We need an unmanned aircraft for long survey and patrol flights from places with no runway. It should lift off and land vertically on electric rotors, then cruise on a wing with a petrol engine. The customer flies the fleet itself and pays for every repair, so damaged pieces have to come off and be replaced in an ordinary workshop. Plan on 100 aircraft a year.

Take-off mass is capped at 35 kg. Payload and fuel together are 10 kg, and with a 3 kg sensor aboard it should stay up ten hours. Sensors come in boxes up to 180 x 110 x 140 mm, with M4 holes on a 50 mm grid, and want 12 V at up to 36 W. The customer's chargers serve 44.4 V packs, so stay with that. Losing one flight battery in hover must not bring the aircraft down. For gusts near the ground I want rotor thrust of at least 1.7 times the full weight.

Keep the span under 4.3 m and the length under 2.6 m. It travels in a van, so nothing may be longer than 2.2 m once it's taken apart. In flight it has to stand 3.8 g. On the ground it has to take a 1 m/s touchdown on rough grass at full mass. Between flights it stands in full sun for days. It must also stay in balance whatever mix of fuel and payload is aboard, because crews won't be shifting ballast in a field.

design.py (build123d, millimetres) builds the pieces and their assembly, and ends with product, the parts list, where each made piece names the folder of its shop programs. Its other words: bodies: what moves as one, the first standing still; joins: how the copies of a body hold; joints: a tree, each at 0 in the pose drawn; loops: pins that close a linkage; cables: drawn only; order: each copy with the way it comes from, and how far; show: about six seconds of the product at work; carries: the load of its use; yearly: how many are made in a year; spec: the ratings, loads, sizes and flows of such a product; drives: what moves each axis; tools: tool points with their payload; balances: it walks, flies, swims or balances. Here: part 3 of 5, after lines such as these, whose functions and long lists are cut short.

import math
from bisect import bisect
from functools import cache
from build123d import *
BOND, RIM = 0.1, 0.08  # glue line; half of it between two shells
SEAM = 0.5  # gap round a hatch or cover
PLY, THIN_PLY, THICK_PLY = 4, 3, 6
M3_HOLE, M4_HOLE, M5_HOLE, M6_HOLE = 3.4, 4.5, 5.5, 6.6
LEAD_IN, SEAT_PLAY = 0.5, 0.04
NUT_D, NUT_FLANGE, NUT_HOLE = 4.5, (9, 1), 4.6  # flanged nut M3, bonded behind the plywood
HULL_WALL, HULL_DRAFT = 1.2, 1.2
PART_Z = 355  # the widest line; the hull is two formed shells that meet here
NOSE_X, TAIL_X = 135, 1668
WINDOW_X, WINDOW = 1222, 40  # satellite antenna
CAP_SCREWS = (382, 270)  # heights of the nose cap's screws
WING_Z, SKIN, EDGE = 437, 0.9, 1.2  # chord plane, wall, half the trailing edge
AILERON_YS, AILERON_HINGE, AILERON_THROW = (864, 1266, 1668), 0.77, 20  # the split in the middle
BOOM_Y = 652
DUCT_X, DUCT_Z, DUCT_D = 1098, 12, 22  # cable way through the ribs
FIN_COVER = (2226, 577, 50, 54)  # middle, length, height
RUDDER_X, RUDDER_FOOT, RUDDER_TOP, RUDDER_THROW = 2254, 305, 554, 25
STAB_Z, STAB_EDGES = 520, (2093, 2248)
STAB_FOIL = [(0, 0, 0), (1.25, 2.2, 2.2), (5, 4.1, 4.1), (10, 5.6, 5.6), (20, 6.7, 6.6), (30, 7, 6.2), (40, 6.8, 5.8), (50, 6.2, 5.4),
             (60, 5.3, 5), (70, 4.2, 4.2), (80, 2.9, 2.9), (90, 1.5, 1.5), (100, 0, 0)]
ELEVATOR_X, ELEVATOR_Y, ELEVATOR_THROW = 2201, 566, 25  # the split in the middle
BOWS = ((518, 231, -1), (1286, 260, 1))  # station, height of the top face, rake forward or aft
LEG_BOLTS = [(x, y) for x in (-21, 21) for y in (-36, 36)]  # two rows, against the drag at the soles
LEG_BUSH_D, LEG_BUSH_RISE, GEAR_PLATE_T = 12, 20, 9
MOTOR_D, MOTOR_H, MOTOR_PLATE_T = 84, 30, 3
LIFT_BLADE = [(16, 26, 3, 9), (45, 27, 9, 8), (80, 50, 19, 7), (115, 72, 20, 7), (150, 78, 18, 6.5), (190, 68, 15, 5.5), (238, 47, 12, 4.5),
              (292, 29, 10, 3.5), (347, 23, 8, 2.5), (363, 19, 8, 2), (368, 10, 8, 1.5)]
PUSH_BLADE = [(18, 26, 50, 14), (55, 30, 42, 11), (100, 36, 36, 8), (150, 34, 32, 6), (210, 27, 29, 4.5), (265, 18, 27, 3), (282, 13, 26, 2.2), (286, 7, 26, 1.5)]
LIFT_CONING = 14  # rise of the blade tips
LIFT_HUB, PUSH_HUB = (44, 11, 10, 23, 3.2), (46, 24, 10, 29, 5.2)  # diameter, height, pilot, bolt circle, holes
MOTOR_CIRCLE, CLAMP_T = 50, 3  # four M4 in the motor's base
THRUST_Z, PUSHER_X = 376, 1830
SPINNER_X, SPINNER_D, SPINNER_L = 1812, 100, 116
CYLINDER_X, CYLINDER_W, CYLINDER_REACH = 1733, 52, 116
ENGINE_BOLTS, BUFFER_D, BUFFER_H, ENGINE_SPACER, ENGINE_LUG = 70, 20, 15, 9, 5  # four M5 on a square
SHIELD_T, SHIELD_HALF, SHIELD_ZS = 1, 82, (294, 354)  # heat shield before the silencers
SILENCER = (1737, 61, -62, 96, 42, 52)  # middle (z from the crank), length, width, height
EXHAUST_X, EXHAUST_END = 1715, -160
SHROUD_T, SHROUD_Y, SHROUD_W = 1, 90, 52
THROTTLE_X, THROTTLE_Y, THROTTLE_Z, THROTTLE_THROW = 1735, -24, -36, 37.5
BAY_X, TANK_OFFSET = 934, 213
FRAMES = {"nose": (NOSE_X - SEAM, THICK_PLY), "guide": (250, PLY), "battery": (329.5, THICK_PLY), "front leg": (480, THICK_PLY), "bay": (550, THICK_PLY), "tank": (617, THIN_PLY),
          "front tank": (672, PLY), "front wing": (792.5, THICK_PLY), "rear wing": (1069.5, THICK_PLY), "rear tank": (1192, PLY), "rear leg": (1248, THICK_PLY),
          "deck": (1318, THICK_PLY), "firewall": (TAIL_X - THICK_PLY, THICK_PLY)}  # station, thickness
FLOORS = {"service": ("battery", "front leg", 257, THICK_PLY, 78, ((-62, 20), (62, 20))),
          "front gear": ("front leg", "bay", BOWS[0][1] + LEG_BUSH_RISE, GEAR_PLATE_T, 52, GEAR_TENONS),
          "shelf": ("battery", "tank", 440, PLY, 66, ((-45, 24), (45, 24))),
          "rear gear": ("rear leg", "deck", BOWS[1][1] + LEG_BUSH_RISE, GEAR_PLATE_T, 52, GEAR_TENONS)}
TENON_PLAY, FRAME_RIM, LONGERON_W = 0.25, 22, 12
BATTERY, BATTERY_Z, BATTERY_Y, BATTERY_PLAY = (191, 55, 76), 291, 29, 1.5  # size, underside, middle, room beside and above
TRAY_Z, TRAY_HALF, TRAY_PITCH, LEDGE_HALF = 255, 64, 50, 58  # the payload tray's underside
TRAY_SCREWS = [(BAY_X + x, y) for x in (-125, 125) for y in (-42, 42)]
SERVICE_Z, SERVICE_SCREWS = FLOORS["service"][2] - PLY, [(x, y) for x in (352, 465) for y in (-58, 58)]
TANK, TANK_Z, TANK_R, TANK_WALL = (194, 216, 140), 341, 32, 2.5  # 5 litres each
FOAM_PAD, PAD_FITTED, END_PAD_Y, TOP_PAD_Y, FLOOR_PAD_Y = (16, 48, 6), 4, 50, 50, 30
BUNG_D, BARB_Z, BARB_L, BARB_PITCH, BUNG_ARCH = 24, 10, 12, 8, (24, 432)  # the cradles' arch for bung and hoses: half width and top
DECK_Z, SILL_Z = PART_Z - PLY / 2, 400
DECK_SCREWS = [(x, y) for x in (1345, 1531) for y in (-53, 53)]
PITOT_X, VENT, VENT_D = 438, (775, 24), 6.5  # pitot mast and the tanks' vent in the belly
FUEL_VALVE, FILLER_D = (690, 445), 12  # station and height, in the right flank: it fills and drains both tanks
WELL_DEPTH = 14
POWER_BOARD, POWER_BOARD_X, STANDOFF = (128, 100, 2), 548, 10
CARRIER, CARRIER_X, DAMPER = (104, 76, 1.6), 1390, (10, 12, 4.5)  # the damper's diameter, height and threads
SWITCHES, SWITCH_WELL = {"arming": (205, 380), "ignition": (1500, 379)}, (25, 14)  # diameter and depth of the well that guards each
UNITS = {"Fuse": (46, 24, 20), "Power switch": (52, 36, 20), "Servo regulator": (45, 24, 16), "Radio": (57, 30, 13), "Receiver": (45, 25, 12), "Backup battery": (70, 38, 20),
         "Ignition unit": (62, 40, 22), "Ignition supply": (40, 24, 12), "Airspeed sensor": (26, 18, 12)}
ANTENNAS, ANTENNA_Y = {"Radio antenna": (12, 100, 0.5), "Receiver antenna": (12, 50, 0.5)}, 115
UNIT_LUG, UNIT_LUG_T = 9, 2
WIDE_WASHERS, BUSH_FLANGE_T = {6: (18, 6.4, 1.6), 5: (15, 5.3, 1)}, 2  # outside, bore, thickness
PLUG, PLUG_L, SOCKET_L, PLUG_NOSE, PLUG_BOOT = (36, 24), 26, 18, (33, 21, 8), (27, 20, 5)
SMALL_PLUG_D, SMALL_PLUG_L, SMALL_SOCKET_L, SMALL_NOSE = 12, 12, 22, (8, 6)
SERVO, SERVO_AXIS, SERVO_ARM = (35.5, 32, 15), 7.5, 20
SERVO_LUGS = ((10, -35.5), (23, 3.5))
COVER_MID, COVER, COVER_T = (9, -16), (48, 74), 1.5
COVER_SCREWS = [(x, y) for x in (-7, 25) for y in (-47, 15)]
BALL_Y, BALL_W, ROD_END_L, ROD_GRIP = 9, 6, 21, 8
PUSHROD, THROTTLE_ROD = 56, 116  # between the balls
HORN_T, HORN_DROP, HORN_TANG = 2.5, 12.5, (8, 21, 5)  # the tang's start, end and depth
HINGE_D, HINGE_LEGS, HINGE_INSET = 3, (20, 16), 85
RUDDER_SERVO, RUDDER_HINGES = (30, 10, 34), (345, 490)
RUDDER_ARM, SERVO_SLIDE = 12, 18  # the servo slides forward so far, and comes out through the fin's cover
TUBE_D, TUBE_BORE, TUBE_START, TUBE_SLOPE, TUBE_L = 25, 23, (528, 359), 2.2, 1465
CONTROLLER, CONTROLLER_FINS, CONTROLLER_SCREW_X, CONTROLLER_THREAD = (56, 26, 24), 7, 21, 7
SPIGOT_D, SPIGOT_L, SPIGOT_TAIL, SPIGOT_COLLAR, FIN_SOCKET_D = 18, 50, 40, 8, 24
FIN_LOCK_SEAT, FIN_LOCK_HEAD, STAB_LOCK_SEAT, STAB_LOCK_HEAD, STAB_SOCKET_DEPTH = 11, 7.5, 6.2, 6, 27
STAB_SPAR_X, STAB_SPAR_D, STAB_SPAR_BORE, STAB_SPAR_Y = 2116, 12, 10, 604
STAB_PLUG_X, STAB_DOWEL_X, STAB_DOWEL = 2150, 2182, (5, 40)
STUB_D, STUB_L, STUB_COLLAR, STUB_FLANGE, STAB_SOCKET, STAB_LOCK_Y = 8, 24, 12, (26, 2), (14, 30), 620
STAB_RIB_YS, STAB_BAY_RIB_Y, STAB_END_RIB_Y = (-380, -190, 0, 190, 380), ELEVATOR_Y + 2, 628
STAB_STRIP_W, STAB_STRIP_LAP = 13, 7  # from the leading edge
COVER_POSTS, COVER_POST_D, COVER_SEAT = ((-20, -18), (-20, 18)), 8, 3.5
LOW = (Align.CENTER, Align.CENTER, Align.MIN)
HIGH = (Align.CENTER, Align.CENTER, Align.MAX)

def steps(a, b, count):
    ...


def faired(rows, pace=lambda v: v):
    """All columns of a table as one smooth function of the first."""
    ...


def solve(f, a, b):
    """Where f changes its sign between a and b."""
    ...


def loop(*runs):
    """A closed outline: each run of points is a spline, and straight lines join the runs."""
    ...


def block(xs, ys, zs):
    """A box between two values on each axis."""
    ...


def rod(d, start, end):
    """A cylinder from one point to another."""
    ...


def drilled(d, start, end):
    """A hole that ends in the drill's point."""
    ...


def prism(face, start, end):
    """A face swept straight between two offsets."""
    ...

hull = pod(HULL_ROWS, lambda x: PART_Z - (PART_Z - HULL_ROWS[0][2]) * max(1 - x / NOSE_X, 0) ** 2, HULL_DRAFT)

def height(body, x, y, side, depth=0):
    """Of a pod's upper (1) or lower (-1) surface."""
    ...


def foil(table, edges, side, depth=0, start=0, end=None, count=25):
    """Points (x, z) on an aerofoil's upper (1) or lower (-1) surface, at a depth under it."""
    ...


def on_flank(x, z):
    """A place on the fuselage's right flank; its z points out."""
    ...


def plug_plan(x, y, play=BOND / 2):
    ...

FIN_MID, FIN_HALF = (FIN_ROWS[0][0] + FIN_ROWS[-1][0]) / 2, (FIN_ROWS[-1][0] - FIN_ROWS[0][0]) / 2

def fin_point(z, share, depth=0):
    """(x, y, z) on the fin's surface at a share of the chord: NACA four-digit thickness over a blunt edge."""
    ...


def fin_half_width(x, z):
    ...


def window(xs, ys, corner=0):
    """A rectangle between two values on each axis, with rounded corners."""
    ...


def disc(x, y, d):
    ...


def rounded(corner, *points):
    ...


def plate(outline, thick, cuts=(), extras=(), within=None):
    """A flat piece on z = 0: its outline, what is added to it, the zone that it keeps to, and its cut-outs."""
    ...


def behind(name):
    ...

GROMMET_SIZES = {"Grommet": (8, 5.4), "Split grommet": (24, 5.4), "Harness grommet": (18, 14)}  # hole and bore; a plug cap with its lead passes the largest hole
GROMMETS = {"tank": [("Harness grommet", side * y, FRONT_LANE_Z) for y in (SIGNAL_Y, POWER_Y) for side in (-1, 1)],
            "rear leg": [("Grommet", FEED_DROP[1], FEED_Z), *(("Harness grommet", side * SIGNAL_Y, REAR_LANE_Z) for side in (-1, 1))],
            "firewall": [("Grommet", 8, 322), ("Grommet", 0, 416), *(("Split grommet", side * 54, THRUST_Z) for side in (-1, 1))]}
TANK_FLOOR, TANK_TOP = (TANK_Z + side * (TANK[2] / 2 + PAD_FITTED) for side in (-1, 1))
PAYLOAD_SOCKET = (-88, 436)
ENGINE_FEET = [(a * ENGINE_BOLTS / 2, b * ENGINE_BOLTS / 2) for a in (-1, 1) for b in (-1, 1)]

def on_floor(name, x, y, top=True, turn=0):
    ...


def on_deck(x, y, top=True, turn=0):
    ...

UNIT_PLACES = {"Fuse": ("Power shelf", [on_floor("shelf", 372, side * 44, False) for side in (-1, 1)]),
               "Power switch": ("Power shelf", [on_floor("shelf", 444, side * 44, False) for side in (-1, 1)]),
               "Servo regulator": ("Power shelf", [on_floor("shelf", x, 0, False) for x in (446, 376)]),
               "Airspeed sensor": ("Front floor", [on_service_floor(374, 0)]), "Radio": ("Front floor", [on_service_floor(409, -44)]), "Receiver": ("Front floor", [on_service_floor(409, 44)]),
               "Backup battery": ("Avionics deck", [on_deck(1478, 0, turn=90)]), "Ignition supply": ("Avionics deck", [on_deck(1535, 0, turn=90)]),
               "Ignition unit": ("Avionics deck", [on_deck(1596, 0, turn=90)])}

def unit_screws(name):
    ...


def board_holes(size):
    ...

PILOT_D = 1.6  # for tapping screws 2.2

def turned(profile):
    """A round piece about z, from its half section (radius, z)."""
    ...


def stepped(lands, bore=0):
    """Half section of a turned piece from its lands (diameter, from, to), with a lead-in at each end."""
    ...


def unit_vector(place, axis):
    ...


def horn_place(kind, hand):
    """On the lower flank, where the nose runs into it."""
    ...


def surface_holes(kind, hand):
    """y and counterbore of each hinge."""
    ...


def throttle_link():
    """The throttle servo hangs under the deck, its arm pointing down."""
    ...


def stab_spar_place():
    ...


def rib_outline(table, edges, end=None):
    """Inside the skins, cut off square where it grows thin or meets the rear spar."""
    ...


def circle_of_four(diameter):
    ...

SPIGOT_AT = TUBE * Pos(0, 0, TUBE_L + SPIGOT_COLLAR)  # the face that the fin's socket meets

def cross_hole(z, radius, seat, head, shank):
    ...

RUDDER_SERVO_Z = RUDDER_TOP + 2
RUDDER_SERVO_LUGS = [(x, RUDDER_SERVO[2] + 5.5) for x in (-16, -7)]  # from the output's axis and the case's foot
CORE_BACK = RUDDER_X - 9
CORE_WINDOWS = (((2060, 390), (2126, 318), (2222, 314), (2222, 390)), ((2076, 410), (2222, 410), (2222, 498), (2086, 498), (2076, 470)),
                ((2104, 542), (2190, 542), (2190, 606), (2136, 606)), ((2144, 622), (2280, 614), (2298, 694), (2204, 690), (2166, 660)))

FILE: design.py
def fin_core_blank():
    """Between the two shells, out to where they are too close for it; y is the aircraft's z."""
    room = lambda z, share: fin_point(z, share, SKIN)[1] - THICK_PLY / 2 - BOND
    heights = [FIN_MID + (FIN_HALF - 5) * math.sin(t) for t in steps(-1.45, 1.45, 25)]
    point = lambda z, a, b: (*fin_point(z, solve(lambda s: room(z, s), a, b), SKIN)[::2], 0)
    outline = Face(loop([point(z, 0, 0.3) for z in heights], [point(z, 0.3, 1) for z in heights[::-1] if z > RUDDER_TOP], [(CORE_BACK, RUDDER_SERVO_Z, 0)], [(CORE_BACK, heights[0] + 1, 0)]))
    slot = window((-10, SPIGOT_L + 2 + BOND), (-FIN_SOCKET_D / 2 - BOND, FIN_SOCKET_D / 2 + BOND)).moved(Pos(SPIGOT_AT.position.X, SPIGOT_AT.position.Z) * Rot(0, 0, TUBE_SLOPE))
    front, (lug_x, lug_z) = RUDDER_X + 6 - RUDDER_SERVO[0] - SERVO_SLIDE - SEAM, RUDDER_SERVO_LUGS[-1]
    servo = [window((front, 2400), (RUDDER_TOP - 3 - SEAM, RUDDER_SERVO_Z + RUDDER_SERVO[2] + SEAM)),
             window((front, RUDDER_X + lug_x + 3 - SERVO_SLIDE + SEAM), (RUDDER_TOP, RUDDER_SERVO_Z + lug_z + 3 + SEAM))]
    pins = [disc(x, STAB_Z, d + BOND) for x, d in ((STAB_SPAR_X, STUB_D), (STAB_PLUG_X, SMALL_PLUG_D), (STAB_DOWEL_X, STAB_DOWEL[0]))]
    pilots = [*(disc(RUDDER_X + x, RUDDER_SERVO_Z + z, PILOT_D) for x, z in RUDDER_SERVO_LUGS), *(disc(FIN_COVER[0] + x, FIN_COVER[1] + z, PILOT_D) for x, z in COVER_POSTS)]
    return plate(outline, THICK_PLY, [slot, *servo, *pins, *pilots, *(rounded(14, *corners) for corners in CORE_WINDOWS)])


@cache
def make_fin_core():
    with BuildPart() as core:
        add(fin_core_blank())
        add([drilled(HINGE_D + BOND, (CORE_BACK + 1, z, THICK_PLY / 2), (RUDDER_X - HINGE_LEGS[0] - 1, z, THICK_PLY / 2)) for z in RUDDER_HINGES], mode=Mode.SUBTRACT)
    return core.part


def fin_cover_lie():
    """How far the cover's face stands from the fin's middle plane, and its slope; it lies a little under the skin."""
    x, z, long, _ = FIN_COVER
    front, back = (fin_half_width(x + side * long / 2, z) for side in (-1, 1))
    return (front + back) / 2 - 0.6, math.degrees(math.atan2(front - back, long))


@cache
def make_fin_cover():
    """Its face lies on z = 0; two posts stand on the core, with screws sunk in them"""
    stand, slope = fin_cover_lie()
    square, foot = Rot(0, slope, 0), stand - THICK_PLY / 2
    with BuildPart() as cover:
        with BuildSketch():
            RectangleRounded(FIN_COVER[2] - 2 * SEAM, FIN_COVER[3] - 2 * SEAM, 1.5)
        extrude(amount=1.2)
        for x, y in COVER_POSTS:
            add(square * rod(COVER_POST_D, (x, y, 0.6 + x * math.tan(math.radians(slope))), (x, y, foot)))
            add([square * rod(d, (x, y, -5), (x, y, end)) for d, end in ((2.5, foot), (4.6, foot - COVER_SEAT))], mode=Mode.SUBTRACT)
    return cover.part


STUB_REACH = BOOM_Y - THICK_PLY / 2 - STAB_SPAR_Y - STAB_SOCKET[1]  # from the core to the socket's mouth
STUB = [(STUB_D, -THICK_PLY, 0), (STUB_FLANGE[0], 0, STUB_FLANGE[1]), (STUB_COLLAR, STUB_FLANGE[1], STUB_REACH), (STUB_D - 0.05, STUB_REACH, STUB_REACH + STUB_L)]
STUB_LOCK = BOOM_Y - THICK_PLY / 2 - STAB_LOCK_Y
STAB_SOCKET_LANDS = [(STAB_SPAR_BORE - BOND, -25, 0), (STAB_SOCKET[0], 0, STAB_SOCKET[1])]


@cache
def make_stabiliser_pin():
    with BuildPart() as pin:
        add(turned(stepped(STUB)))
        add(rod(3, (-10, 0, STUB_LOCK), (10, 0, STUB_LOCK)), mode=Mode.SUBTRACT)  # M3
    return pin.part


@cache
def make_stabiliser_socket():
    with BuildPart() as socket:
        add(turned(stepped(STAB_SOCKET_LANDS)))
        add(rod(STUB_D, (0, 0, STAB_SOCKET[1] - STAB_SOCKET_DEPTH), (0, 0, 50)), mode=Mode.SUBTRACT)
        chamfer(socket.faces().sort_by(Axis.Z)[-1].inner_wires()[0].edges(), LEAD_IN)
        add(cross_hole(STAB_LOCK_Y - STAB_SPAR_Y, STAB_SOCKET[0] / 2, STAB_LOCK_SEAT, STAB_LOCK_HEAD, M3_HOLE), mode=Mode.SUBTRACT)
    return socket.part


def stab_rib(thick, spar, duct, end=None, more=()):
    return plate(rib_outline(STAB_FOIL, STAB_EDGES, end), thick, [disc(STAB_SPAR_X, 0, spar + BOND), disc(STAB_PLUG_X, 0, duct), *more])


def stab_strip_slot():
    return window((STAB_EDGES[0] - 1, STAB_EDGES[0] + STAB_STRIP_LAP), (-(THIN_PLY + BOND) / 2, (THIN_PLY + BOND) / 2))


@cache
def make_stabiliser_nose_strip():
    """It backs the skins' seam, and spaces and clocks the ribs."""
    lead, half = STAB_EDGES[0], STAB_END_RIB_Y - BOND
    point = lambda x: foil(STAB_FOIL, STAB_EDGES, 1, SKIN + BOND / 2, start=x, count=2)[0]
    front = point(solve(lambda x: point(x)[1] - THIN_PLY / 2, lead, lead + STAB_STRIP_W))[0]
    ribs = [*STAB_RIB_YS, *(side * (STAB_BAY_RIB_Y + THIN_PLY / 2) for side in (-1, 1))]
    laps = [window((lead + STAB_STRIP_LAP, STAB_SPAR_X), (y - (THIN_PLY + TENON_PLAY) / 2, y + (THIN_PLY + TENON_PLAY) / 2)) for y in ribs]
    return plate(window((front, lead + STAB_STRIP_W), (-half, half)), THIN_PLY, laps)


@cache
def make_stabiliser_rib():
    return stab_rib(THIN_PLY, STAB_SPAR_D, 10, stab_spar_place().position.X, [stab_strip_slot()])


@cache
def make_stabiliser_bay_rib():
    return stab_rib(THIN_PLY, STAB_SPAR_D, 10, more=[stab_strip_slot()])


@cache
def make_stabiliser_end_rib():
    return stab_rib(PLY, STAB_SOCKET[0], SMALL_PLUG_D + BOND, more=[disc(STAB_DOWEL_X, 0, STAB_DOWEL[0] + 0.2)])


# ================================================================ engine
SHROUD_BEND, SHROUD_TOP, SHROUD_FRONT = 3, CYLINDER_W / 2 + 1, CYLINDER_X - CYLINDER_W / 2 - 4  # inner radius and inner faces
SHROUD_SCREWS = ((-14, 0), (14, 0))
SHROUD_WINDOW = ((-18, 18), (-20, 10))


@cache
def make_cylinder_shroud():
    """It leads the air through the fins; the origin lies on the cylinder's axis."""
    front, half = SHROUD_FRONT - CYLINDER_X, CYLINDER_W / 2 + 1
    with BuildPart() as cowl:
        with BuildSketch(Plane.XZ):
            add(window((front - SHROUD_T, 100), (-100, SHROUD_TOP + SHROUD_T), SHROUD_BEND + SHROUD_T))
            add(window((front, 100), (-100, SHROUD_TOP), SHROUD_BEND), mode=Mode.SUBTRACT)
            add(window((-100, half), (-half, 100)), mode=Mode.INTERSECT)
        extrude(amount=SHROUD_W / 2, both=True)
        add(prism(Plane.YZ * window(*SHROUD_WINDOW, 6), (front - 5, 0, 0), (front + 1, 0, 0)), mode=Mode.SUBTRACT)
        with Locations(*[(x, y, SHROUD_TOP) for x, y in SHROUD_SCREWS]):
            Hole(M3_HOLE / 2, 3)
    return cowl.part


# ================================================================ bought parts, to their catalogue sizes
HEADS = {"ISO4762": {3: (5.5, 3, 2.5), 4: (7, 4, 3), 5: (8.5, 5, 4), 6: (10, 6, 5)}, "ISO7380": {3: (5.7, 1.65, 2), 4: (7.6, 2.2, 2.5), 6: (10.5, 3.3, 4)},
         "TAPPING": {2.2: (4.2, 1.8, 0)}}  # diameter, height, key


@cache
def make_screw(standard, d, length):
    head, high, key = HEADS[standard][d]
    crown = [(head / 2, 0.9 * high), (0.45 * head, high)] if standard == "ISO4762" else [(head / 2, 0.2 * high), (0.42 * head, 0.6 * high), (0.27 * head, high)]
    point = [(0.2, -length), (d / 2, 0.8 * d - length)] if standard == "TAPPING" else [(0.38 * d, -length), (d / 2, 0.12 * d - length)]
    with BuildPart() as screw:
        add(turned([(0, -length), *point, (d / 2, 0), (head / 2, 0), *crown, (0, high)]))
        with BuildSketch(Plane.XY.offset(high)):
            if key:
                RegularPolygon(key / 2, 6, major_radius=False)
            else:
                Rectangle(0.5 * head, 0.12 * head)
                Rectangle(0.12 * head, 0.5 * head)
        extrude(amount=-0.55 * high, mode=Mode.SUBTRACT)
    return screw.part


def hexagon(flats, high, bore=0):
    with BuildPart() as piece:
        with BuildSketch():
            RegularPolygon(flats / 2, 6, major_radius=False)
            if bore:
                Circle(bore / 2, mode=Mode.SUBTRACT)
        extrude(amount=high)
    return piece.part


@cache
def make_tube(outside, bore, length):
    """Tubes, washers and spacers; without a bore, pins, rods and magnets. From z = 0 up."""
    with BuildPart() as tube:
        Cylinder(outside / 2, length, align=LOW)
        if bore:
            Hole(bore / 2)
    return tube.part


@cache
def make_lock_nut(d):
    flats, body, high = {3: (5.5, 2.4, 4), 5: (8, 4.7, 6.2)}[d]
    with BuildPart() as nut:
        add(hexagon(flats, body, d))
        add(make_tube(0.94 * flats, d, high))
    return nut.part


@cache
def make_bonding_nut():
    """Its flange lies on z = 0."""
    (flange, thick), foot = NUT_FLANGE, 0.2 - PLY
    return turned([(1.5, foot), (NUT_D / 2, foot), (NUT_D / 2, 0), (flange / 2, 0), (flange / 2, thick), (1.5, thick)])


@cache
def make_board_damper():
    d, high, deep = DAMPER
    return turned([(0, deep), (1.5, deep), (1.5, 0), (d / 2, 0), (d / 2, high), (1.5, high), (1.5, high - deep), (0, high - deep)])


@cache
def make_threaded_rod(length):
    with BuildPart() as piece:
        Cylinder(1.5, length, align=HIGH)
    return piece.part


@cache
def make_standoff():
    return hexagon(5.5, STANDOFF, 3)


@cache
def make_rod_end():
    """Female rod end M3: the ball's centre is the origin, its bore runs along y, the shank points down."""
    with BuildPart() as body:
        Cylinder(6, 4.5, rotation=(90, 0, 0))
        add([rod(6.5, (0, 0, -ROD_END_L), (0, 0, -5)), Pos(0, 0, -ROD_END_L) * hexagon(7, 3)])
        add(rod(3, (0, 0, -ROD_END_L), (0, 0, 10 - ROD_END_L)), mode=Mode.SUBTRACT)
        Sphere(4, mode=Mode.SUBTRACT)
    return body.part


@cache
def make_rod_end_ball():
    with BuildPart() as ball:
        Sphere(3.97)
        Box(8, BALL_W, 8, mode=Mode.INTERSECT)
        Cylinder(1.5, BALL_W, rotation=(90, 0, 0), mode=Mode.SUBTRACT)
    return ball.part


@cache
def make_servo_case():
    """It lies on z = 0; the output looks along +y."""
    long, wide, high = SERVO
    with BuildPart() as case:
        add(block((-SERVO_AXIS, long - SERVO_AXIS), (-wide, 0), (0, high)))
        fillet(case.edges().filter_by(Axis.Y), 1.5)
        for x, y in SERVO_LUGS:
            add(block((x - 4, x + 4), (y - 3.5, y + 3.5), (0, 5)))
            add(rod(3, (x, y, 0), (x, y, 5)), mode=Mode.SUBTRACT)
        add(rod(6.06, (0, -8, SERVO_AXIS), (0, 0, SERVO_AXIS)), mode=Mode.SUBTRACT)
    return case.part

def lever(shaft, depth):
    """A shaft along y with an arm that points down and ends in a tapped boss."""
    with BuildPart() as arm:
        with BuildSketch(Plane.XZ.offset(-2)):
            Circle(5)
            with Locations((0, -SERVO_ARM / 2)):
                SlotCenterToCenter(SERVO_ARM, 7, rotation=90)
        extrude(amount=-3)
        add([rod(shaft, (0, -depth, 0), (0, 2, 0)), rod(8, (0, 0.05, 0), (0, 2, 0)), rod(5, (0, 5, -SERVO_ARM), (0, BALL_Y - BALL_W / 2, -SERVO_ARM))])
        add(rod(3, (0, 0, -SERVO_ARM), (0, 10, -SERVO_ARM)), mode=Mode.SUBTRACT)
    return arm.part


@cache
def make_servo_output():
    return lever(6, 7.9)


@cache
def make_rudder_servo_case(hand):
    """It stands on z = 0 with its output down; its lugs lie on the inboard face of the fin's core."""
    long, wide, high = RUDDER_SERVO
    with BuildPart() as case:
        add(block((6 - long, 6), (-wide / 2, wide / 2), (0, high)))
        for x, z in RUDDER_SERVO_LUGS:
            add(block((x - 3, x + 3), (-hand * THICK_PLY / 2, -hand * wide / 2), (high - 1, z + 3)))
            add(rod(2.4, (x, -wide, z), (x, wide, z)), mode=Mode.SUBTRACT)
        add(rod(5.06, (0, 0, 0), (0, 0, 8)), mode=Mode.SUBTRACT)
    return case.part


@cache
def make_rudder_servo_output():
    gap = RUDDER_SERVO_Z - RUDDER_TOP
    with BuildPart() as arm:
        with BuildSketch(Plane.XY.offset(-gap)):
            Circle(4)
            with Locations((RUDDER_ARM / 2, 0)):
                SlotCenterToCenter(RUDDER_ARM, 4)
        extrude(amount=-3)
        add([rod(5, (0, 0, -gap), (0, 0, 7.9)), rod(7, (0, 0, -gap), (0, 0, -0.05))])
    return arm.part


@cache
def make_hinge_leg():
    """The fixed half of a hinge point: it carries the pin, along y."""
    with BuildPart() as leg:
        Cylinder(2.2, 1.4, rotation=(90, 0, 0))
        add([block((-3.5, 0), (-0.7, 0.7), (-1.2, 1.2)), rod(HINGE_D, (-HINGE_LEGS[0], 0, 0), (-3, 0, 0)), rod(1.4, (0, -2, 0), (0, 2, 0))])
    return leg.part


@cache
def make_hinge_fork():
    with BuildPart() as fork:
        Cylinder(2.2, 4, rotation=(90, 0, 0))
        add([block((0, 2.95), (-2, 2), (-1.2, 1.2)), rod(HINGE_D, (2.5, 0, 0), (HINGE_LEGS[1], 0, 0))])
        add([block((-3, 2.35), (-0.75, 0.75), (-3, 3)), rod(1.46, (0, -3, 0), (0, 3, 0))], mode=Mode.SUBTRACT)
    return fork.part


@cache
def make_plug(d, length, nose):
    """Its mating face lies on z = 0 and its keyed nose points up."""
    with BuildPart() as plug:
        add(turned([(0, -length), (d / 2, -length), (d / 2, 0), (nose[0] / 2 - 0.1, 0), (nose[0] / 2 - 0.1, nose[1] - 1), (nose[0] / 2 - 1, nose[1]), (0, nose[1])]))
        add(block((nose[0] / 2 - 1.2, d), (-d, d), (0, nose[1])), mode=Mode.SUBTRACT)
    return plug.part


@cache
def make_socket(d, length, nose):
    with BuildPart() as socket:
        Cylinder(d / 2, length, align=LOW)
        with BuildSketch():
            Circle(nose[0] / 2)
            add(window((nose[0] / 2 - 1.1, d), (-d, d)), mode=Mode.SUBTRACT)
        extrude(amount=nose[1], mode=Mode.SUBTRACT)
    return socket.part


def power_nose(play):
    """Plan of a power plug's nose; a cut corner keys it."""
    x, y = (size / 2 + play for size in PLUG_NOSE[:2])
    return rounded(2, (-x, -y), (x, -y), (x, y - 5), (x - 5, y), (-x, y))


def power_body(length, way):
    """From the mating face on z = 0 to the boot that the wires leave."""
    long, wide, boot = PLUG_BOOT
    return [prism(plug_plan(0, 0, 0), (0, 0, 0), (0, 0, way * (length - boot))), prism(window((-long / 2, long / 2), (-wide / 2, wide / 2), 3), (0, 0, 0), (0, 0, way * length))]


@cache
def make_power_plug():
    """Its nose points up."""
    with BuildPart() as plug:
        extrude(power_nose(-BOND), PLUG_NOSE[2], dir=(0, 0, 1))
        chamfer(plug.edges().group_by(Axis.Z)[-1], BATTERY_PLAY)
        add(power_body(PLUG_L, -1))
    return plug.part


@cache
def make_power_socket():
    with BuildPart() as socket:
        add(power_body(SOCKET_L, 1))
        extrude(power_nose(0), PLUG_NOSE[2], dir=(0, 0, 1), mode=Mode.SUBTRACT)
    return socket.part


@cache
def make_antenna(name):
    with BuildPart() as antenna:
        Box(*ANTENNAS[name], align=LOW)
    return antenna.part


@cache
def make_unit(name):
    long, wide, high = UNITS[name]
    with BuildPart() as unit:
        Box(long, wide, high, align=LOW)
        fillet(unit.edges().filter_by(Axis.Z), 2.5)
        extrude(window((-long / 2 - UNIT_LUG, long / 2 + UNIT_LUG), (-5, 5), 3), UNIT_LUG_T)
        with Locations(*[(side * (long + UNIT_LUG) / 2, 0) for side in (-1, 1)]):
            Hole(1.6)
    return unit.part


@cache
def make_box(long, wide, high):
    with BuildPart() as box:
        Box(long, wide, high, align=LOW)
        fillet(box.edges().filter_by(Axis.Z), 3)
    return box.part


@cache
def make_battery():
    """A hard case, with room inside for the cells to swell; it ends at x = 0 in a plug, and has a tab to pull it by."""
    long, wide, high = BATTERY
    with BuildPart() as pack:
        add(block((-long, 0), (-wide / 2, wide / 2), (-high / 2, high / 2)))
        fillet(pack.edges().filter_by(Axis.X), 4)
        add([Rot(0, 90, 0) * make_power_plug(), block((-long - 22, -long), (-10, 10), (-1, 1))])
    return pack.part


@cache
def make_toggle_switch():
    with BuildPart() as switch:
        add([block((-6.5, 6.5), (-4, 4), (-13 - 1, -PLY)), block((-5, 5), (-0.4, 0.4), (-18, -13)), rod(6, (0, 0, -PLY), (0, 0, 5)), rod(2.8, (0, 0, 4), (1.4, 0, 14.5))])
    return switch.part


@cache
def make_panel_nut():
    return hexagon(8, 1.6, 6)


@cache
def make_tank_bung(*elbow_ys):
    """Its screw spreads the rubber by an eighth under the tank's roof. The elbows open at the roof; a tee leads down to the weighted pickup, whose soft hose is drawn straight"""
    floor_z = TANK_WALL + 2 - TANK[2]
    with BuildPart() as bung:
        add(turned([(0, -6), (BUNG_D / 2 - 1, -6), (BUNG_D / 2 + 1.5, -5), (BUNG_D / 2 + 1.5, -4), (BUNG_D / 2 + 0.3, -TANK_WALL), (BUNG_D / 2 + 0.3, 0), (17, 0), (17, 3), (0, 3)]))
        add([rod(5, (0, 0, floor_z), (0, 0, 0)), rod(12, (0, 0, floor_z), (0, 0, floor_z + 20))])
        for y, end, foot in ((0, BARB_L, floor_z), *((y, 0, -7) for y in elbow_ys)):
            add([rod(6, (0, y, 0), (0, y, BARB_Z + 3)), rod(4, (-BARB_L, y, BARB_Z), (end, y, BARB_Z))])
            add([rod(3, (0, y, foot), (0, y, BARB_Z + 1.5)), rod(2.8, (-BARB_L, y, BARB_Z), (end, y, BARB_Z))], mode=Mode.SUBTRACT)
    return bung.part


@cache
def make_fuel_filler():
    return turned([(0, -18), (2, -18), (2, -8), (FILLER_D / 2, -8), (FILLER_D / 2, 0), (9, 0), (9, 3), (5, 3), (5, 7), (0, 7)])


@cache
def make_vent_nipple():
    """An elbow, bonded by its flange inside the belly; its barb points to +y."""
    with BuildPart() as elbow:
        add([turned([(0, -4), ((VENT_D - BOND) / 2, -4), ((VENT_D - BOND) / 2, 0), (6, 0), (6, 1.5), (3, 1.5), (3, BARB_Z + 3), (0, BARB_Z + 3)]), rod(4, (0, 0, BARB_Z), (0, BARB_L, BARB_Z))])
        add([rod(3, (0, 0, -4), (0, 0, BARB_Z + 1.5)), rod(2.8, (0, 0, BARB_Z), (0, BARB_L, BARB_Z))], mode=Mode.SUBTRACT)
    return elbow.part


PITOT_BORE_X, PITOT_TOP = 1.4, 30


@cache
def make_pitot():
    """An M6 mast that screws in from below. One bore leads from its mouth, which looks forward, and one from the static holes in its sides."""
    with BuildPart() as pitot:
        add([rod(6, (0, 0, -20), (0, 0, PITOT_TOP)), Pos(0, 0, -4) * hexagon(10, 4), rod(5, (-80, 0, -16), (6, 0, -16))])
        for start, x, z in ((-80, -PITOT_BORE_X, -15.1), (-52, PITOT_BORE_X, -17)):
            add([rod(1.3, (start, 0, z), (x, 0, z)), rod(1.5, (x, 0, z - 0.7), (x, 0, PITOT_TOP))], mode=Mode.SUBTRACT)
        add(rod(0.8, (-50, -3, -17), (-50, 3, -17)), mode=Mode.SUBTRACT)
    return pitot.part


@cache
def make_motor_base():
    """Its mounting face lies on z = 0, and the bell toward +z."""
    with BuildPart() as base:
        with BuildSketch():
            Circle(14)
            for turn in (45, 135):
                SlotCenterToCenter(MOTOR_CIRCLE, 10, rotation=turn)
            with Locations((0, -13)):  # takes the leads
                SlotCenterToCenter(26, 17, rotation=90)
        extrude(amount=6)
        Cylinder(14, 24, align=LOW)
        Hole(6.03)
        with Locations(*circle_of_four(MOTOR_CIRCLE)):
            Hole(2)
    return base.part


@cache
def make_motor_windings():
    with BuildPart() as stator:
        with BuildSketch(Plane.XY.offset(6.5)):
            Circle(22)
            with PolarLocations(29, 18):
                Rectangle(17, 6.4)
            Circle(14, mode=Mode.SUBTRACT)
        extrude(amount=17)
    return stator.part


@cache
def make_motor_bell():
    r = MOTOR_D / 2
    with BuildPart() as bell:
        add(turned([(0, 1), (6, 1), (6, 24.05), (9, 24.05), (9, 25), (r - 4, 25), (r - 4, 1), (r, 1), (r, MOTOR_H - 3), (r - 3, MOTOR_H), (4.97, MOTOR_H), (4.97, MOTOR_H + 5), (0, MOTOR_H + 5)]))
        with Locations((0, 0, MOTOR_H)):
            with PolarLocations(30, 8):
                Hole(6, 5)
            with Locations(*circle_of_four(LIFT_HUB[3])):
                Hole(1.5, 5)
    return bell.part


@cache
def make_controller():
    with BuildPart() as controller:
        add(make_box(*CONTROLLER))
        with Locations((0, 0, CONTROLLER[2])):
            with GridLocations(1, 3.6, 1, 6):
                Box(CONTROLLER[0], 2.4, CONTROLLER_FINS, align=HIGH, mode=Mode.SUBTRACT)
        with Locations(*[(side * CONTROLLER_SCREW_X, 0) for side in (-1, 1)]):
            Hole(1.5, CONTROLLER_THREAD)
    return controller.part


def blade(rows, hand, coning):
    """One blade along +x, which pulls toward +z as it turns anticlockwise (1) or clockwise (-1)."""
    row = faired(rows)

    def section(r):
        chord, angle, thick = row(r)
        c, s = math.cos(math.radians(angle)), math.sin(math.radians(angle))
        flat = [(chord / 2 * math.cos(t), thick / 2 * math.sin(t) * (1 + 0.35 * math.cos(t))) for t in steps(0, 2 * math.pi, 13)[:-1]]
        rise = coning * (r - rows[0][0]) / (rows[-1][0] - rows[0][0])
        return Wire([Edge.make_spline([Vector(r, hand * (u * c - v * s), u * s + v * c + rise) for u, v in flat], periodic=True, parameters=list(range(13)))])
    return Solid.make_loft([section(rows[0][0] + (rows[-1][0] - rows[0][0]) * math.sin(t)) for t in steps(0, 0.48 * math.pi, 16)])


def propeller(rows, hand, hub, coning=0):
    across, high, pilot, circle, hole = hub
    with BuildPart() as screw:
        Cylinder(across / 2, high, rotation=(0, 0, 90))
        with PolarLocations(0, 2):
            add(blade(rows, hand, coning))
        Hole(pilot / 2)
        with Locations(*circle_of_four(circle)):
            Hole(hole / 2)
    return screw.part


@cache
def make_lift_propeller(hand):
    return propeller(LIFT_BLADE, hand, LIFT_HUB, LIFT_CONING)


@cache
def make_pusher_propeller():
    return propeller(PUSH_BLADE, -1, PUSH_HUB)


LUG_X = TAIL_X + BUFFER_H + SHIELD_T + ENGINE_SPACER
SILENCER_SCREW_XS = (CYLINDER_X - 2, CYLINDER_X + 14)


@cache
def make_engine():
    """Crankcase, cylinders and carburettor; x is the aircraft's, y and z run from the crank."""
    half, barrel = CYLINDER_W / 2, lambda side, y: (CYLINDER_X, side * y, 0)
    with BuildPart() as engine:
        add(Pos(LUG_X, 0, 0) * Rot(0, 90, 0) * turned([(0, 0), (31, 0), (31, 76), (24, 84), (21, 104), (0, 104)]))
        with BuildSketch(Plane.YZ.offset(LUG_X)):  # mounting cross
            for turn in (45, 135):
                SlotCenterToCenter(ENGINE_BOLTS * math.sqrt(2), 15, rotation=turn)
            with Locations(*ENGINE_FEET):
                Circle(M5_HOLE / 2, mode=Mode.SUBTRACT)
        extrude(amount=ENGINE_LUG)
        add([block((LUG_X + 8, LUG_X + 98), (-3, 3), (0, 33)), block((LUG_X + 88, LUG_X + 102), (-7, 7), (0, 30))])  # rib and timing sensor
        for side in (-1, 1):
            add(block((CYLINDER_X - half, CYLINDER_X + half), (side * 20, side * 40), (-half, half)))
            add(rod(42, barrel(side, 30), barrel(side, CYLINDER_REACH - 14)))
            fin = Plane.XZ * window((CYLINDER_X - half, CYLINDER_X + half), (-half, half), 6)
            add([prism(fin, (0, side * y, 0), (0, side * (y + 2), 0)) for y in range(46, CYLINDER_REACH - 15, 6)])
            add([block((CYLINDER_X - half + 1, CYLINDER_X + half - 1), (side * (CYLINDER_REACH - 15), side * CYLINDER_REACH), (z - 1, z + 1)) for z in range(-21, 22, 7)])
            add(block((CYLINDER_X - 6, CYLINDER_X + 19), (side * 50, side * 72), (0, SILENCER[2] + SILENCER[5] / 2)))  # exhaust flange
            add([rod(7, (CYLINDER_X + x, side * SHROUD_Y, 0), (CYLINDER_X + x, side * SHROUD_Y, SHROUD_TOP)) for x, _ in SHROUD_SCREWS])
            add([rod(3, (CYLINDER_X + x, side * SHROUD_Y, SHROUD_TOP - 7), (CYLINDER_X + x, side * SHROUD_Y, SHROUD_TOP)) for x, _ in SHROUD_SCREWS], mode=Mode.SUBTRACT)
            add([rod(4, (x, side * SILENCER[1], -50), (x, side * SILENCER[1], SILENCER[2] + SILENCER[5] / 2 + 10)) for x in SILENCER_SCREW_XS], mode=Mode.SUBTRACT)
            add([rod(d, barrel(side, CYLINDER_REACH - 16), barrel(side, CYLINDER_REACH + out)) for d, out in ((13, 1), (7, 11))])  # sparking plug
        carburettor = THROTTLE_Y + BALL_Y - BALL_W / 2
        add([block((THROTTLE_X - 18, THROTTLE_X + 18), (carburettor, 18), (-58, -20)), rod(26, (THROTTLE_X, 0, -58), (THROTTLE_X, 0, -70))])
        add([rod(16, (THROTTLE_X, 0, -45), (THROTTLE_X, 0, -70)), rod(5.06, (THROTTLE_X, carburettor, THROTTLE_Z), (THROTTLE_X, 10, THROTTLE_Z))], mode=Mode.SUBTRACT)
        add(rod(20.06, (LUG_X + 10, 0, 0), (LUG_X + 110, 0, 0)), mode=Mode.SUBTRACT)
    return engine.part


@cache
def make_plug_cap():
    return turned([(0, 10.5), (3.2, 10.5), (3.2, 0), (8, 0), (8, 9), (6.5, 14), (4, 17), (0, 17)])


@cache
def make_throttle_lever():
    return lever(5, 27)


@cache
def make_crankshaft():
    """From the hub's face; the propeller lies toward +z."""
    nose = SPINNER_X - LUG_X - 104.05
    with BuildPart() as crank:
        add(turned([(0, -nose - 93), (10, -nose - 93), (10, -nose), (19, -nose), (23, 3 - nose), (23, 0), (4.98, 0), (4.98, 40), (0, 40)]))
        with Locations(*circle_of_four(PUSH_HUB[3])):
            Hole(2.5, 13)
        with Locations((0, 0, 40)):
            Hole(2.5, 16)
    return crank.part


@cache
def make_silencer():
    """About the plane of its screws; z from the crank."""
    x, _, z, long, wide, high = SILENCER
    with BuildPart() as can:
        with Locations((x, 0, z)):
            Box(long, wide, high)
        fillet(can.edges(), 13)
        add(rod(17, (EXHAUST_X, 0, z), (EXHAUST_X, 0, EXHAUST_END)))
        add([rod(14, (EXHAUST_X, 0, z), (EXHAUST_X, 0, EXHAUST_END)), *(rod(M4_HOLE, (at, 0, 0), (at, 0, -100)) for at in SILENCER_SCREW_XS)], mode=Mode.SUBTRACT)
    return can.part


BACKPLATE_T = PUSHER_X - PUSH_HUB[1] / 2 - SPINNER_X
SPINNER_SEAT, SPINNER_SPACER = 106, (40, 100)  # of its centre screw; the spacer's ends


@cache
def make_spinner_plate():
    r = SPINNER_D / 2
    with BuildPart() as back:
        add(turned([(5, 0), (r - 3, 0), (r, 3), (r - 1.55, 3), (r - 1.55, BACKPLATE_T), (r - 4, BACKPLATE_T), (r - 4, 2.5), (25, 2.5), (23, BACKPLATE_T), (5, BACKPLATE_T)]))
        with Locations(*circle_of_four(PUSH_HUB[3])):
            Hole(2.6)
    return back.part


@cache
def make_spinner():
    r = SPINNER_D / 2
    ogive = lambda radius, long, top: [(radius * (1 - t ** 2.1) ** 0.85, BACKPLATE_T + (long - BACKPLATE_T) * t) for t in steps(0, top, 9)]
    outer, inner = ogive(r, SPINNER_L + 5, 0.955), ogive(r - 1.5, SPINNER_L + 2, (SPINNER_SPACER[1] - BACKPLATE_T) / (SPINNER_L + 2 - BACKPLATE_T))
    with BuildPart() as cone:
        with BuildSketch(Plane.XZ):
            with BuildLine():
                Spline(*outer)
                Polyline(outer[-1], (4.5, outer[-1][1]), (4.5, SPINNER_SEAT), (2.75, SPINNER_SEAT), (2.75, inner[-1][1]), inner[-1])
                Spline(*inner)
                Polyline(inner[0], (r - 1.5, 3), (r, 3), outer[0])
            make_face()
        revolve(axis=Axis.Z)
        add(prism(Plane.YZ * window((-13.5, 13.5), (-20, PUSHER_X - SPINNER_X + 14), 8), (-60, 0, 0), (60, 0, 0)), mode=Mode.SUBTRACT)  # for the blades
    return cone.part


@cache
def make_grommet(kind):
    """Its flange lies on z = 0."""
    hole, bore = GROMMET_SIZES[kind]
    r = (hole - BOND) / 2
    return turned([(bore / 2, -THICK_PLY), (r - 0.3, -THICK_PLY), (r, 0.5 - THICK_PLY), (r, 0), (hole / 2 + 1.5, 0), (hole / 2 + 1.5, 1.5), (bore / 2, 1.5)])


@cache
def make_buffer_stud():
    return turned([(0, -14), (2, -14), (2.5, -13.5), (2.5, 0), (BUFFER_D / 2 - 0.3, 0), (BUFFER_D / 2 - 0.3, 1.5), (0, 1.5)])


@cache
def make_buffer_rubber():
    return turned([(0, 1.5), (BUFFER_D / 2, 1.5), (BUFFER_D / 2, BUFFER_H - 1.5), (4, BUFFER_H - 1.5), (4, BUFFER_H - 7), (0, BUFFER_H - 7)])


@cache
def make_buffer_nut():
    return turned([(0, BUFFER_H - 7), (4, BUFFER_H - 7), (4, BUFFER_H - 1.5), (BUFFER_D / 2 - 0.3, BUFFER_H - 1.5), (BUFFER_D / 2 - 0.3, BUFFER_H), (2.5, BUFFER_H), (2.5, BUFFER_H - 6), (0, BUFFER_H - 6)])


# ================================================================ where each copy stands, what holds it, and the order of assembly
PLACES, BODIES, JOINS, JOINTS, LOOPS, DRIVES, CABLES = {}, {"frame": []}, [], [], [], [], []
AFT, RIGHT, UP = Vector(1, 0, 0), Vector(0, 1, 0), Vector(0, 0, 1)
SIDES = {-1: "left", 1: "right"}
SCREW_NAMES = {"ISO4762": "Cap screw M", "ISO7380": "Button screw M", "TAPPING": "Tapping screw "}
SCREWS = {}


def numbers(vector):
    return [round(v, 5) for v in vector]


def z_of(place):
    return unit_vector(place, (0, 0, 1))


def pointing(at, z, x=None):
    return Plane(origin=at, z_dir=z, x_dir=x).location


def across(x):
    """The place of a frame at a station."""
    return Plane.YZ.offset(x).location


def lengthwise(y, thick, hand, z=0):
    """The place of a rib whose inboard face lies at y on that side."""
    return Pos(0, hand * y + thick * (hand > 0), z) * Rot(90, 0, 0)


def copy(piece, place, body=None, to=(), how="glue"):
    PLACES.setdefault(piece, []).append(place)
    name = f"{piece}-{len(PLACES[piece])}"
    if body:
        BODIES.setdefault(body, []).append(name)
    JOINS.extend([name, other, how] for other in to)
    return name


class Bench:
    """A group that is built aside, step by step."""

    def __init__(self, name):
        self.name, self.steps = name, []

    def put(self, names, way=None, travel=0):
        self.steps.append({"put": list(names)} | ({"from": numbers(way.normalized()), "travel": travel} if way else {}))
        return names

    def slide_in(self, names, *moves):
        self.steps.append({"put": list(names), "path": [numbers(move) for move in moves]})
        return names

    def fit(self, piece, place, way=None, travel=0, to=(), body=None, how="glue"):
        return self.put([copy(piece, place, body, to, how)], way, travel)[0]

    def fit_all(self, piece, places, way, travel, to=(), body=None):
        return self.put([copy(piece, place, body, to) for place in places], way, travel)

    def screw(self, standard, d, length, places, body=None, travel=20):
        piece = f"{SCREW_NAMES[standard]}{d}x{length}"
        SCREWS[piece] = {"bought": f"{standard} {'' if standard == 'TAPPING' else 'M'}{d}x{length}"}
        return self.fit_all(piece, places, z_of(places[0]), length + travel, body=body)

    def take(self, other, way=None, travel=0):
        self.steps.append({"group": other.name, "steps": other.steps})
        self.put(["@" + other.name], way, travel)

    def take_along(self, other, *moves):
        self.steps.append({"group": other.name, "steps": other.steps})
        self.slide_in(["@" + other.name], *moves)


def glue(names, others):
    JOINS.extend([a, b, "glue"] for a in names for b in others)


def hinge(name, on, at, axis, throw=None):
    JOINTS.append({"name": name, "type": "hinge", "on": on, "moves": name, "at": numbers(at), "axis": numbers(axis)} | ({"range": [-throw, throw]} if throw else {}))


def drive(joint, by, rated, peak, speed):
    DRIVES.append({"joint": joint, "by": list(by), "rated": rated, "peak": peak, "speed": speed})


UNDER = Rot(180, 0, 0)  # turns a screw or a unit over
INTO_Y = Rot(-90, 0, 0)  # z along +y
SERVO_DRIVE = (0.75, 2.2, 400)  # behind the pushrod, whose lever ratio runs from 0.94 to 1.1


def screw_units(bench, base):
    units = {name: places for name, (on, places) in UNIT_PLACES.items() if on == base}
    for name, places in units.items():
        bench.fit_all("Bonding nut", [at * Pos(0, 0, -UNIT_LUG_T - PLY) * UNDER for at in unit_screws(name)], -z_of(places[0]), 40, [f"{base}-1"])
    for name, places in units.items():
        bench.fit_all(name, places, z_of(places[0]), 40)
        bench.screw("ISO7380", 3, 6, unit_screws(name), travel=40)


# ---------------------------------------------------------------- pushrod drives
def pushrod(name, start, end, axis, length, far_body):
    """Two rod ends, locked by nuts on a threaded rod; each ball turns with the lever that it is screwed to."""
    bench, along = Bench(f"{name} pushrod"), (end - start).normalized()
    stud = length - 2 * (ROD_END_L - ROD_GRIP)
    bench.fit(f"Threaded rod M3x{stud}", pointing(start + along * (ROD_END_L - ROD_GRIP), -along), body=f"{name} rod")
    for at, out, body in ((start, -along, f"{name} servo"), (end, along, far_body)):
        place = pointing(at, out, axis.cross(out))
        bench.fit("Nut M3", place * Pos(0, 0, -ROD_END_L) * UNDER, out, 30, body=f"{name} rod")
        bench.put([copy("Rod end", place, f"{name} rod"), copy("Rod end ball", place, body)], out, 30)
    hinge(f"{name} rod", f"{name} servo", start, axis)
    LOOPS.append({"between": [f"{name} rod", far_body], "at": numbers(end), "axis": numbers(axis)})
    return bench


def ball_screw(bench, lever, body):
    """The screw that holds a ball on a lever's boss."""
    bench.screw("ISO4762", 3, 10, [lever * Pos(0, BALL_Y + BALL_W / 2, -SERVO_ARM) * INTO_Y], body)


def fit_servo(bench, name, module, output, base):
    parts = bench.put([copy("Servo", module), copy("Servo output", output, f"{name} servo")], z_of(module), 40)
    bench.screw("ISO7380", 3, 6 if base < 2 else 8, [module * Pos(x, y, -base) * UNDER for x, y in SERVO_LUGS])
    return parts


def hinge_points(bench, places, surface_name, body, holder):
    for place in places:
        bench.put([copy("Hinge leg", place, to=[holder]), copy("Hinge fork", place, body, [surface_name])], unit_vector(place, (-1, 0, 0)), 50)


def control_surface(bench, link, panel, spar):
    """Hinges a surface on its panel, and fits its servo and pushrod."""
    name, kind, hand, at, module = link["name"], link["kind"], link["hand"], panel * link["hinge"], panel * link["module"]
    own, axis = 1 if kind == "elevator" else hand, unit_vector(at, (0, 1, 0))
    flap, horn = Bench(name), at * horn_place(kind, own)
    surface_name = flap.fit((kind if kind == "elevator" else name).capitalize(), at, body=name)
    flap.fit("Horn", horn * Pos(0, HORN_T / 2, 0) * Rot(90, 0, 0), -z_of(horn), 30, [surface_name], name)
    hinge_points(flap, [at * Pos(0, y, 0) for y, _ in surface_holes(kind, own)], surface_name, name, spar)
    bench.take(flap, unit_vector(at, (1, 0, 0)), 160)

    cover, output = Bench(f"{name} servo"), module * Pos(0, 0, SERVO_AXIS)
    cover.fit("Servo cover", module * Pos(0, 0, -COVER_T))
    servo = fit_servo(cover, name, module, output, COVER_T)
    bench.take(cover, -z_of(module), 60)
    bench.screw("ISO7380", 3, 6, [module * Pos(x, y, -COVER_T) * UNDER for x, y in COVER_SCREWS])

    throw = ELEVATOR_THROW if kind == "elevator" else AILERON_THROW
    hinge(name, "frame", at.position, axis, throw)
    hinge(f"{name} servo", "frame", output.position, axis)
    eye = horn * Pos(0, HORN_T / 2, -HORN_DROP) * INTO_Y
    bench.fit("Washer M3", eye, -z_of(horn), 40, body=name)
    bench.take(pushrod(name, (output * Pos(0, BALL_Y, -SERVO_ARM)).position, (panel * Pos(link["ball"])).position, axis, PUSHROD, name), -z_of(module), 60)
    ball_screw(bench, output, f"{name} servo")
    bench.screw("ISO4762", 3, 14, [eye * Pos(0, 0, 0.5 + BALL_W)], name)
    bench.fit("Lock nut M3", eye * Pos(0, 0, -HORN_T) * UNDER, -axis, 20, body=name)
    drive(name, servo, *SERVO_DRIVE)


def lower_skin(piece, panel, links):
    """A lower skin with the frames of its servos."""
    bench = Bench(piece.lower())
    sheet = bench.fit(piece, panel)
    for link in links:
        module = panel * link["module"]
        seat = bench.fit("Servo frame", module, UP, 40, [sheet])
        bench.fit_all("Bonding nut", [module * Pos(x, y, PLY) for x, y in COVER_SCREWS], z_of(module), 30, [seat])
    return bench, sheet


# ---------------------------------------------------------------- fuselage
def floor_place(name):
    return Pos(behind(FLOORS[name][0]), 0, FLOORS[name][2])


def gear_plate(name, station, top):
    bench, above = Bench(name), FLOORS[name][2] + GEAR_PLATE_T
    base = bench.fit("Gear plate", floor_place(name))
    bench.fit_all("Leg bush", [Pos(station + x, y, top) for x, y in LEG_BOLTS], -UP, 40, [base])
    bench.fit_all("Wide washer M6", [Pos(station + x, y, above) for x, y in LEG_BOLTS], UP, 20)
    bench.screw("ISO7380", 6, 10, [Pos(station + x, y, above + WIDE_WASHERS[6][2]) for x, y in LEG_BOLTS])
    return bench, base


POWER_AT = on_floor("shelf", POWER_BOARD_X, 0, False) * Pos(0, 0, STANDOFF)
CARRIER_AT = on_deck(CARRIER_X, 0) * Pos(0, 0, DAMPER[1])
PITOT_AT = Pos(PITOT_X, 0, SERVICE_Z - LEG_BUSH_RISE)
VENT_AT = Pos(*VENT, height(hull, VENT[0] + 6, VENT[1] + 3, -1, HULL_WALL + BOND / 2))
PAYLOAD_SOCKET_AT = pointing((behind("front wing"), *PAYLOAD_SOCKET), -AFT)
THROTTLE_ARM = throttle_link()["module"] * Pos(0, 0, SERVO_AXIS) * Rot(0, 180, 0)
THROTTLE_LEVER = Pos(THROTTLE_X, throttle_link()["ball"].Y + BALL_Y, THRUST_Z + THROTTLE_Z) * Rot(0, 0, 180)
ENDS = {-1: "Front", 1: "Rear"}


def in_bay(end):
    """The payload bay's middle; x points to the front (-1) or the rear (1) tank."""
    return Pos(BAY_X, 0, 0) * Rot(0, 0, 90 - 90 * end)


def bung_place(end):
    return in_bay(end) * Pos(TANK_OFFSET, 0, TANK_Z + TANK[2] / 2)


def switch_place(name):
    return on_flank(*SWITCHES[name]) * Pos(0, 0, -SWITCH_WELL[1])


def antenna_place(hand):
    return across(FRAMES["front leg"][0]) * Pos(hand * ANTENNA_Y, PART_Z, 0) * UNDER


def mount_board(bench, piece, at, size, post, high, lengths):
    feet = [at * Pos(x, y, -high) for x, y in board_holes(size)]
    bench.fit_all(post, feet, z_of(at), 30)
    bench.screw("ISO7380", 3, lengths[0], [foot * Pos(0, 0, -PLY) * UNDER for foot in feet])
    pcb = bench.fit(piece, at, z_of(at), 40)
    bench.screw("ISO7380", 3, lengths[1], [foot * Pos(0, 0, high + size[2]) for foot in feet])
    return pcb


def wall(name, piece, end=0):
    """A frame with its grommets, and with the pads of the tank that ends on it."""
    bench = Bench(piece.lower())
    base = bench.fit(piece, across(FRAMES[name][0]))
    for kind, y, z in GROMMETS[name]:
        bench.fit(kind, pointing((behind(name), y, z), AFT), AFT, 20, [base])
    if end:
        pads = [in_bay(end) * pointing((TANK_OFFSET + TANK[0] / 2 + PAD_FITTED, hand * END_PAD_Y, TANK_Z), -AFT, RIGHT) for hand in SIDES]
        bench.fit_all("Foam pad", pads, -AFT * end, 20, [base])
    return bench, base


def front_skeleton():
    """The frames ahead of the fuel bay, stacked on the tenons of their floors."""
    bench, at = Bench("skeleton"), {name: across(x) for name, (x, _) in FRAMES.items()}
    ledge, shelf, nose_bench, cells = (Bench(name) for name in ("service ledge", "power shelf", "nose frame", "battery frame"))
    bay = bench.fit("Bay frame", at["bay"])
    gear, gear_name = gear_plate("front gear", *BOWS[0][:2])
    bench.take(gear, -AFT, 40)
    leg = bench.fit("Front leg frame", at["front leg"], -AFT, 40, [gear_name])
    glue([gear_name], [bay])
    for hand, name in zip(SIDES, ANTENNAS):
        bench.fit(name, antenna_place(hand), -AFT, 20, [leg])
    ledge_name = ledge.fit("Service ledge", floor_place("service"), to=[leg])
    ledge.fit_all("Threaded bush", [on_floor("service", x, y) for x, y in SERVICE_SCREWS], UP, 20, [ledge_name])
    bench.take(ledge, -AFT, 40)
    battery = cells.fit("Battery frame", at["battery"], to=[ledge_name])
    cells.fit_all("Power socket", [battery_place(hand) * Rot(0, 90, 0) for hand in SIDES], AFT, 30, [battery])
    bench.take(cells, -AFT, 60)
    shelf_name = shelf.fit("Power shelf", floor_place("shelf"), to=[battery])
    screw_units(shelf, "Power shelf")
    mount_board(shelf, "Power board", POWER_AT, POWER_BOARD, "Standoff", STANDOFF, (8, 6))
    bench.take(shelf, AFT, 320)
    bulkhead, tank = wall("tank", "Tank frame", -1)
    glue([tank], [shelf_name])
    bench.take(bulkhead, AFT, 40)
    tray = bench.fit("Battery tray", Pos(0, 0, BATTERY_Z - PLY), -AFT, 40, [battery])
    guide = bench.fit("Guide frame", at["guide"], -AFT, 160, [tray])
    nose_name = nose_bench.fit("Nose frame", at["nose"], to=[tray])
    nose_bench.fit_all("Threaded bush", [pointing((behind("nose"), 0, z), AFT) for z in CAP_SCREWS], AFT, 20, [nose_name])
    bench.take(nose_bench, -AFT, 40)
    return bench, [nose_name, guide, battery, leg, bay, tank]


def padded_cradle(name, piece):
    bench, x = Bench(piece.lower()), FRAMES[name][0] + FRAMES[name][1] / 2
    ring = bench.fit(piece, across(FRAMES[name][0]))
    bench.fit_all("Foam pad", [pointing((x, hand * (TANK[1] / 2 + PAD_FITTED), TANK_Z), -RIGHT * hand, AFT) for hand in SIDES], AFT, 30, [ring])
    bench.fit_all("Foam pad", [Pos(x, hand * TOP_PAD_Y, TANK_TOP) * UNDER for hand in SIDES], AFT, 30, [ring])
    if name == "front wing":
        bench.fit("Signal socket", PAYLOAD_SOCKET_AT, -AFT, 30, [ring])
    return bench, ring


def payload_ledge(end, cradles):
    bench = Bench(f"{ENDS[end].lower()} ledge")
    ledge = bench.fit("Payload ledge", in_bay(end) * Pos(0, 0, TRAY_Z + THICK_PLY), to=cradles)
    bench.fit_all("Threaded bush", [Pos(x, y, TANK_FLOOR) for x, y in TRAY_SCREWS if end * (x - BAY_X) > 0], UP, 20, [ledge])
    bars = (behind("rear wing") + 6, FRAMES["rear tank"][0] - 4)
    bench.fit_all("Foam pad", [in_bay(end) * Pos(x - BAY_X, hand * FLOOR_PAD_Y, TANK_FLOOR) for x in bars for hand in SIDES], UP, 20, [ledge])
    return bench


def battery_place(hand):
    return Pos(FRAMES["battery"][0], hand * BATTERY_Y, BATTERY_Z + BATTERY[2] / 2)


def root_plug_place(hand, y):
    return pointing((DUCT_X, hand * y, WING_Z + DUCT_Z), -RIGHT * hand, AFT)


def deck_rim(longerons):
    bench = Bench("deck rim")
    rim = bench.fit("Deck rim", Pos(0, 0, DECK_Z - PLY), to=longerons)
    bench.fit_all("Bonding nut", [Pos(x, y, DECK_Z - PLY) * UNDER for x, y in DECK_SCREWS], -UP, 20, [rim])
    return bench, rim


def avionics_deck():
    bench = Bench("avionics deck")
    bench.fit("Avionics deck", Pos(0, 0, DECK_Z))
    servo = fit_servo(bench, "throttle", throttle_link()["module"], THROTTLE_ARM, PLY)
    screw_units(bench, "Avionics deck")
    pcb = mount_board(bench, "Carrier board", CARRIER_AT, CARRIER, "Board damper", DAMPER[1], (8, 5))
    bench.fit("Autopilot", CARRIER_AT * Pos(0, 0, CARRIER[2]), UP, 40, [pcb], how="solder")
    return bench, servo


def firewall(longerons):
    (bench, base), feet = wall("firewall", "Firewall"), [pointing((TAIL_X, y, THRUST_Z + z), AFT) for y, z in ENGINE_FEET]
    glue([base], longerons)
    for foot in feet:
        bench.put([copy(f"Engine buffer {part}", foot) for part in ("stud", "rubber", "nut")], AFT, 30)
    bench.fit_all("Washer M5", [foot * Pos(0, 0, -THICK_PLY) * UNDER for foot in feet], -AFT, 20)
    bench.fit_all("Lock nut M5", [foot * Pos(0, 0, -THICK_PLY - 1) * UNDER for foot in feet], -AFT, 20)
    return bench, base


def well_place():
    front, back = (Vector(x, 0, height(hull, x, WINDOW / 2 + 3, 1, HULL_WALL + BOND / 2)) for x in (WINDOW_X - WINDOW / 2 - 3, WINDOW_X + WINDOW / 2 + 3))
    return pointing((front + back) / 2, (back - front).cross(RIGHT), back - front) * Pos(0, 0, -WELL_DEPTH)

def upper_shell(frames):
    bench = Bench("upper shell")
    upper = bench.fit("Upper shell", Pos(), to=frames)
    well = bench.fit("Antenna well", well_place(), -UP, 160, [upper])
    bench.fit("Satellite receiver", well_place() * Pos(0, 0, 1.6 + BOND), z_of(well_place()), 60, [well])
    bench.fit("Fuel filler", on_flank(*FUEL_VALVE), z_of(on_flank(*FUEL_VALVE)), 60, [upper])
    return bench


def guarded_switch(name):
    bench, out = Bench(f"{name} switch"), z_of(switch_place(name))
    bench.fit("Switch well", on_flank(*SWITCHES[name]), to=["Upper shell-1"])
    bench.fit("Toggle switch", switch_place(name), -out, 30)
    bench.fit("Panel nut", switch_place(name), out, 30)
    return bench
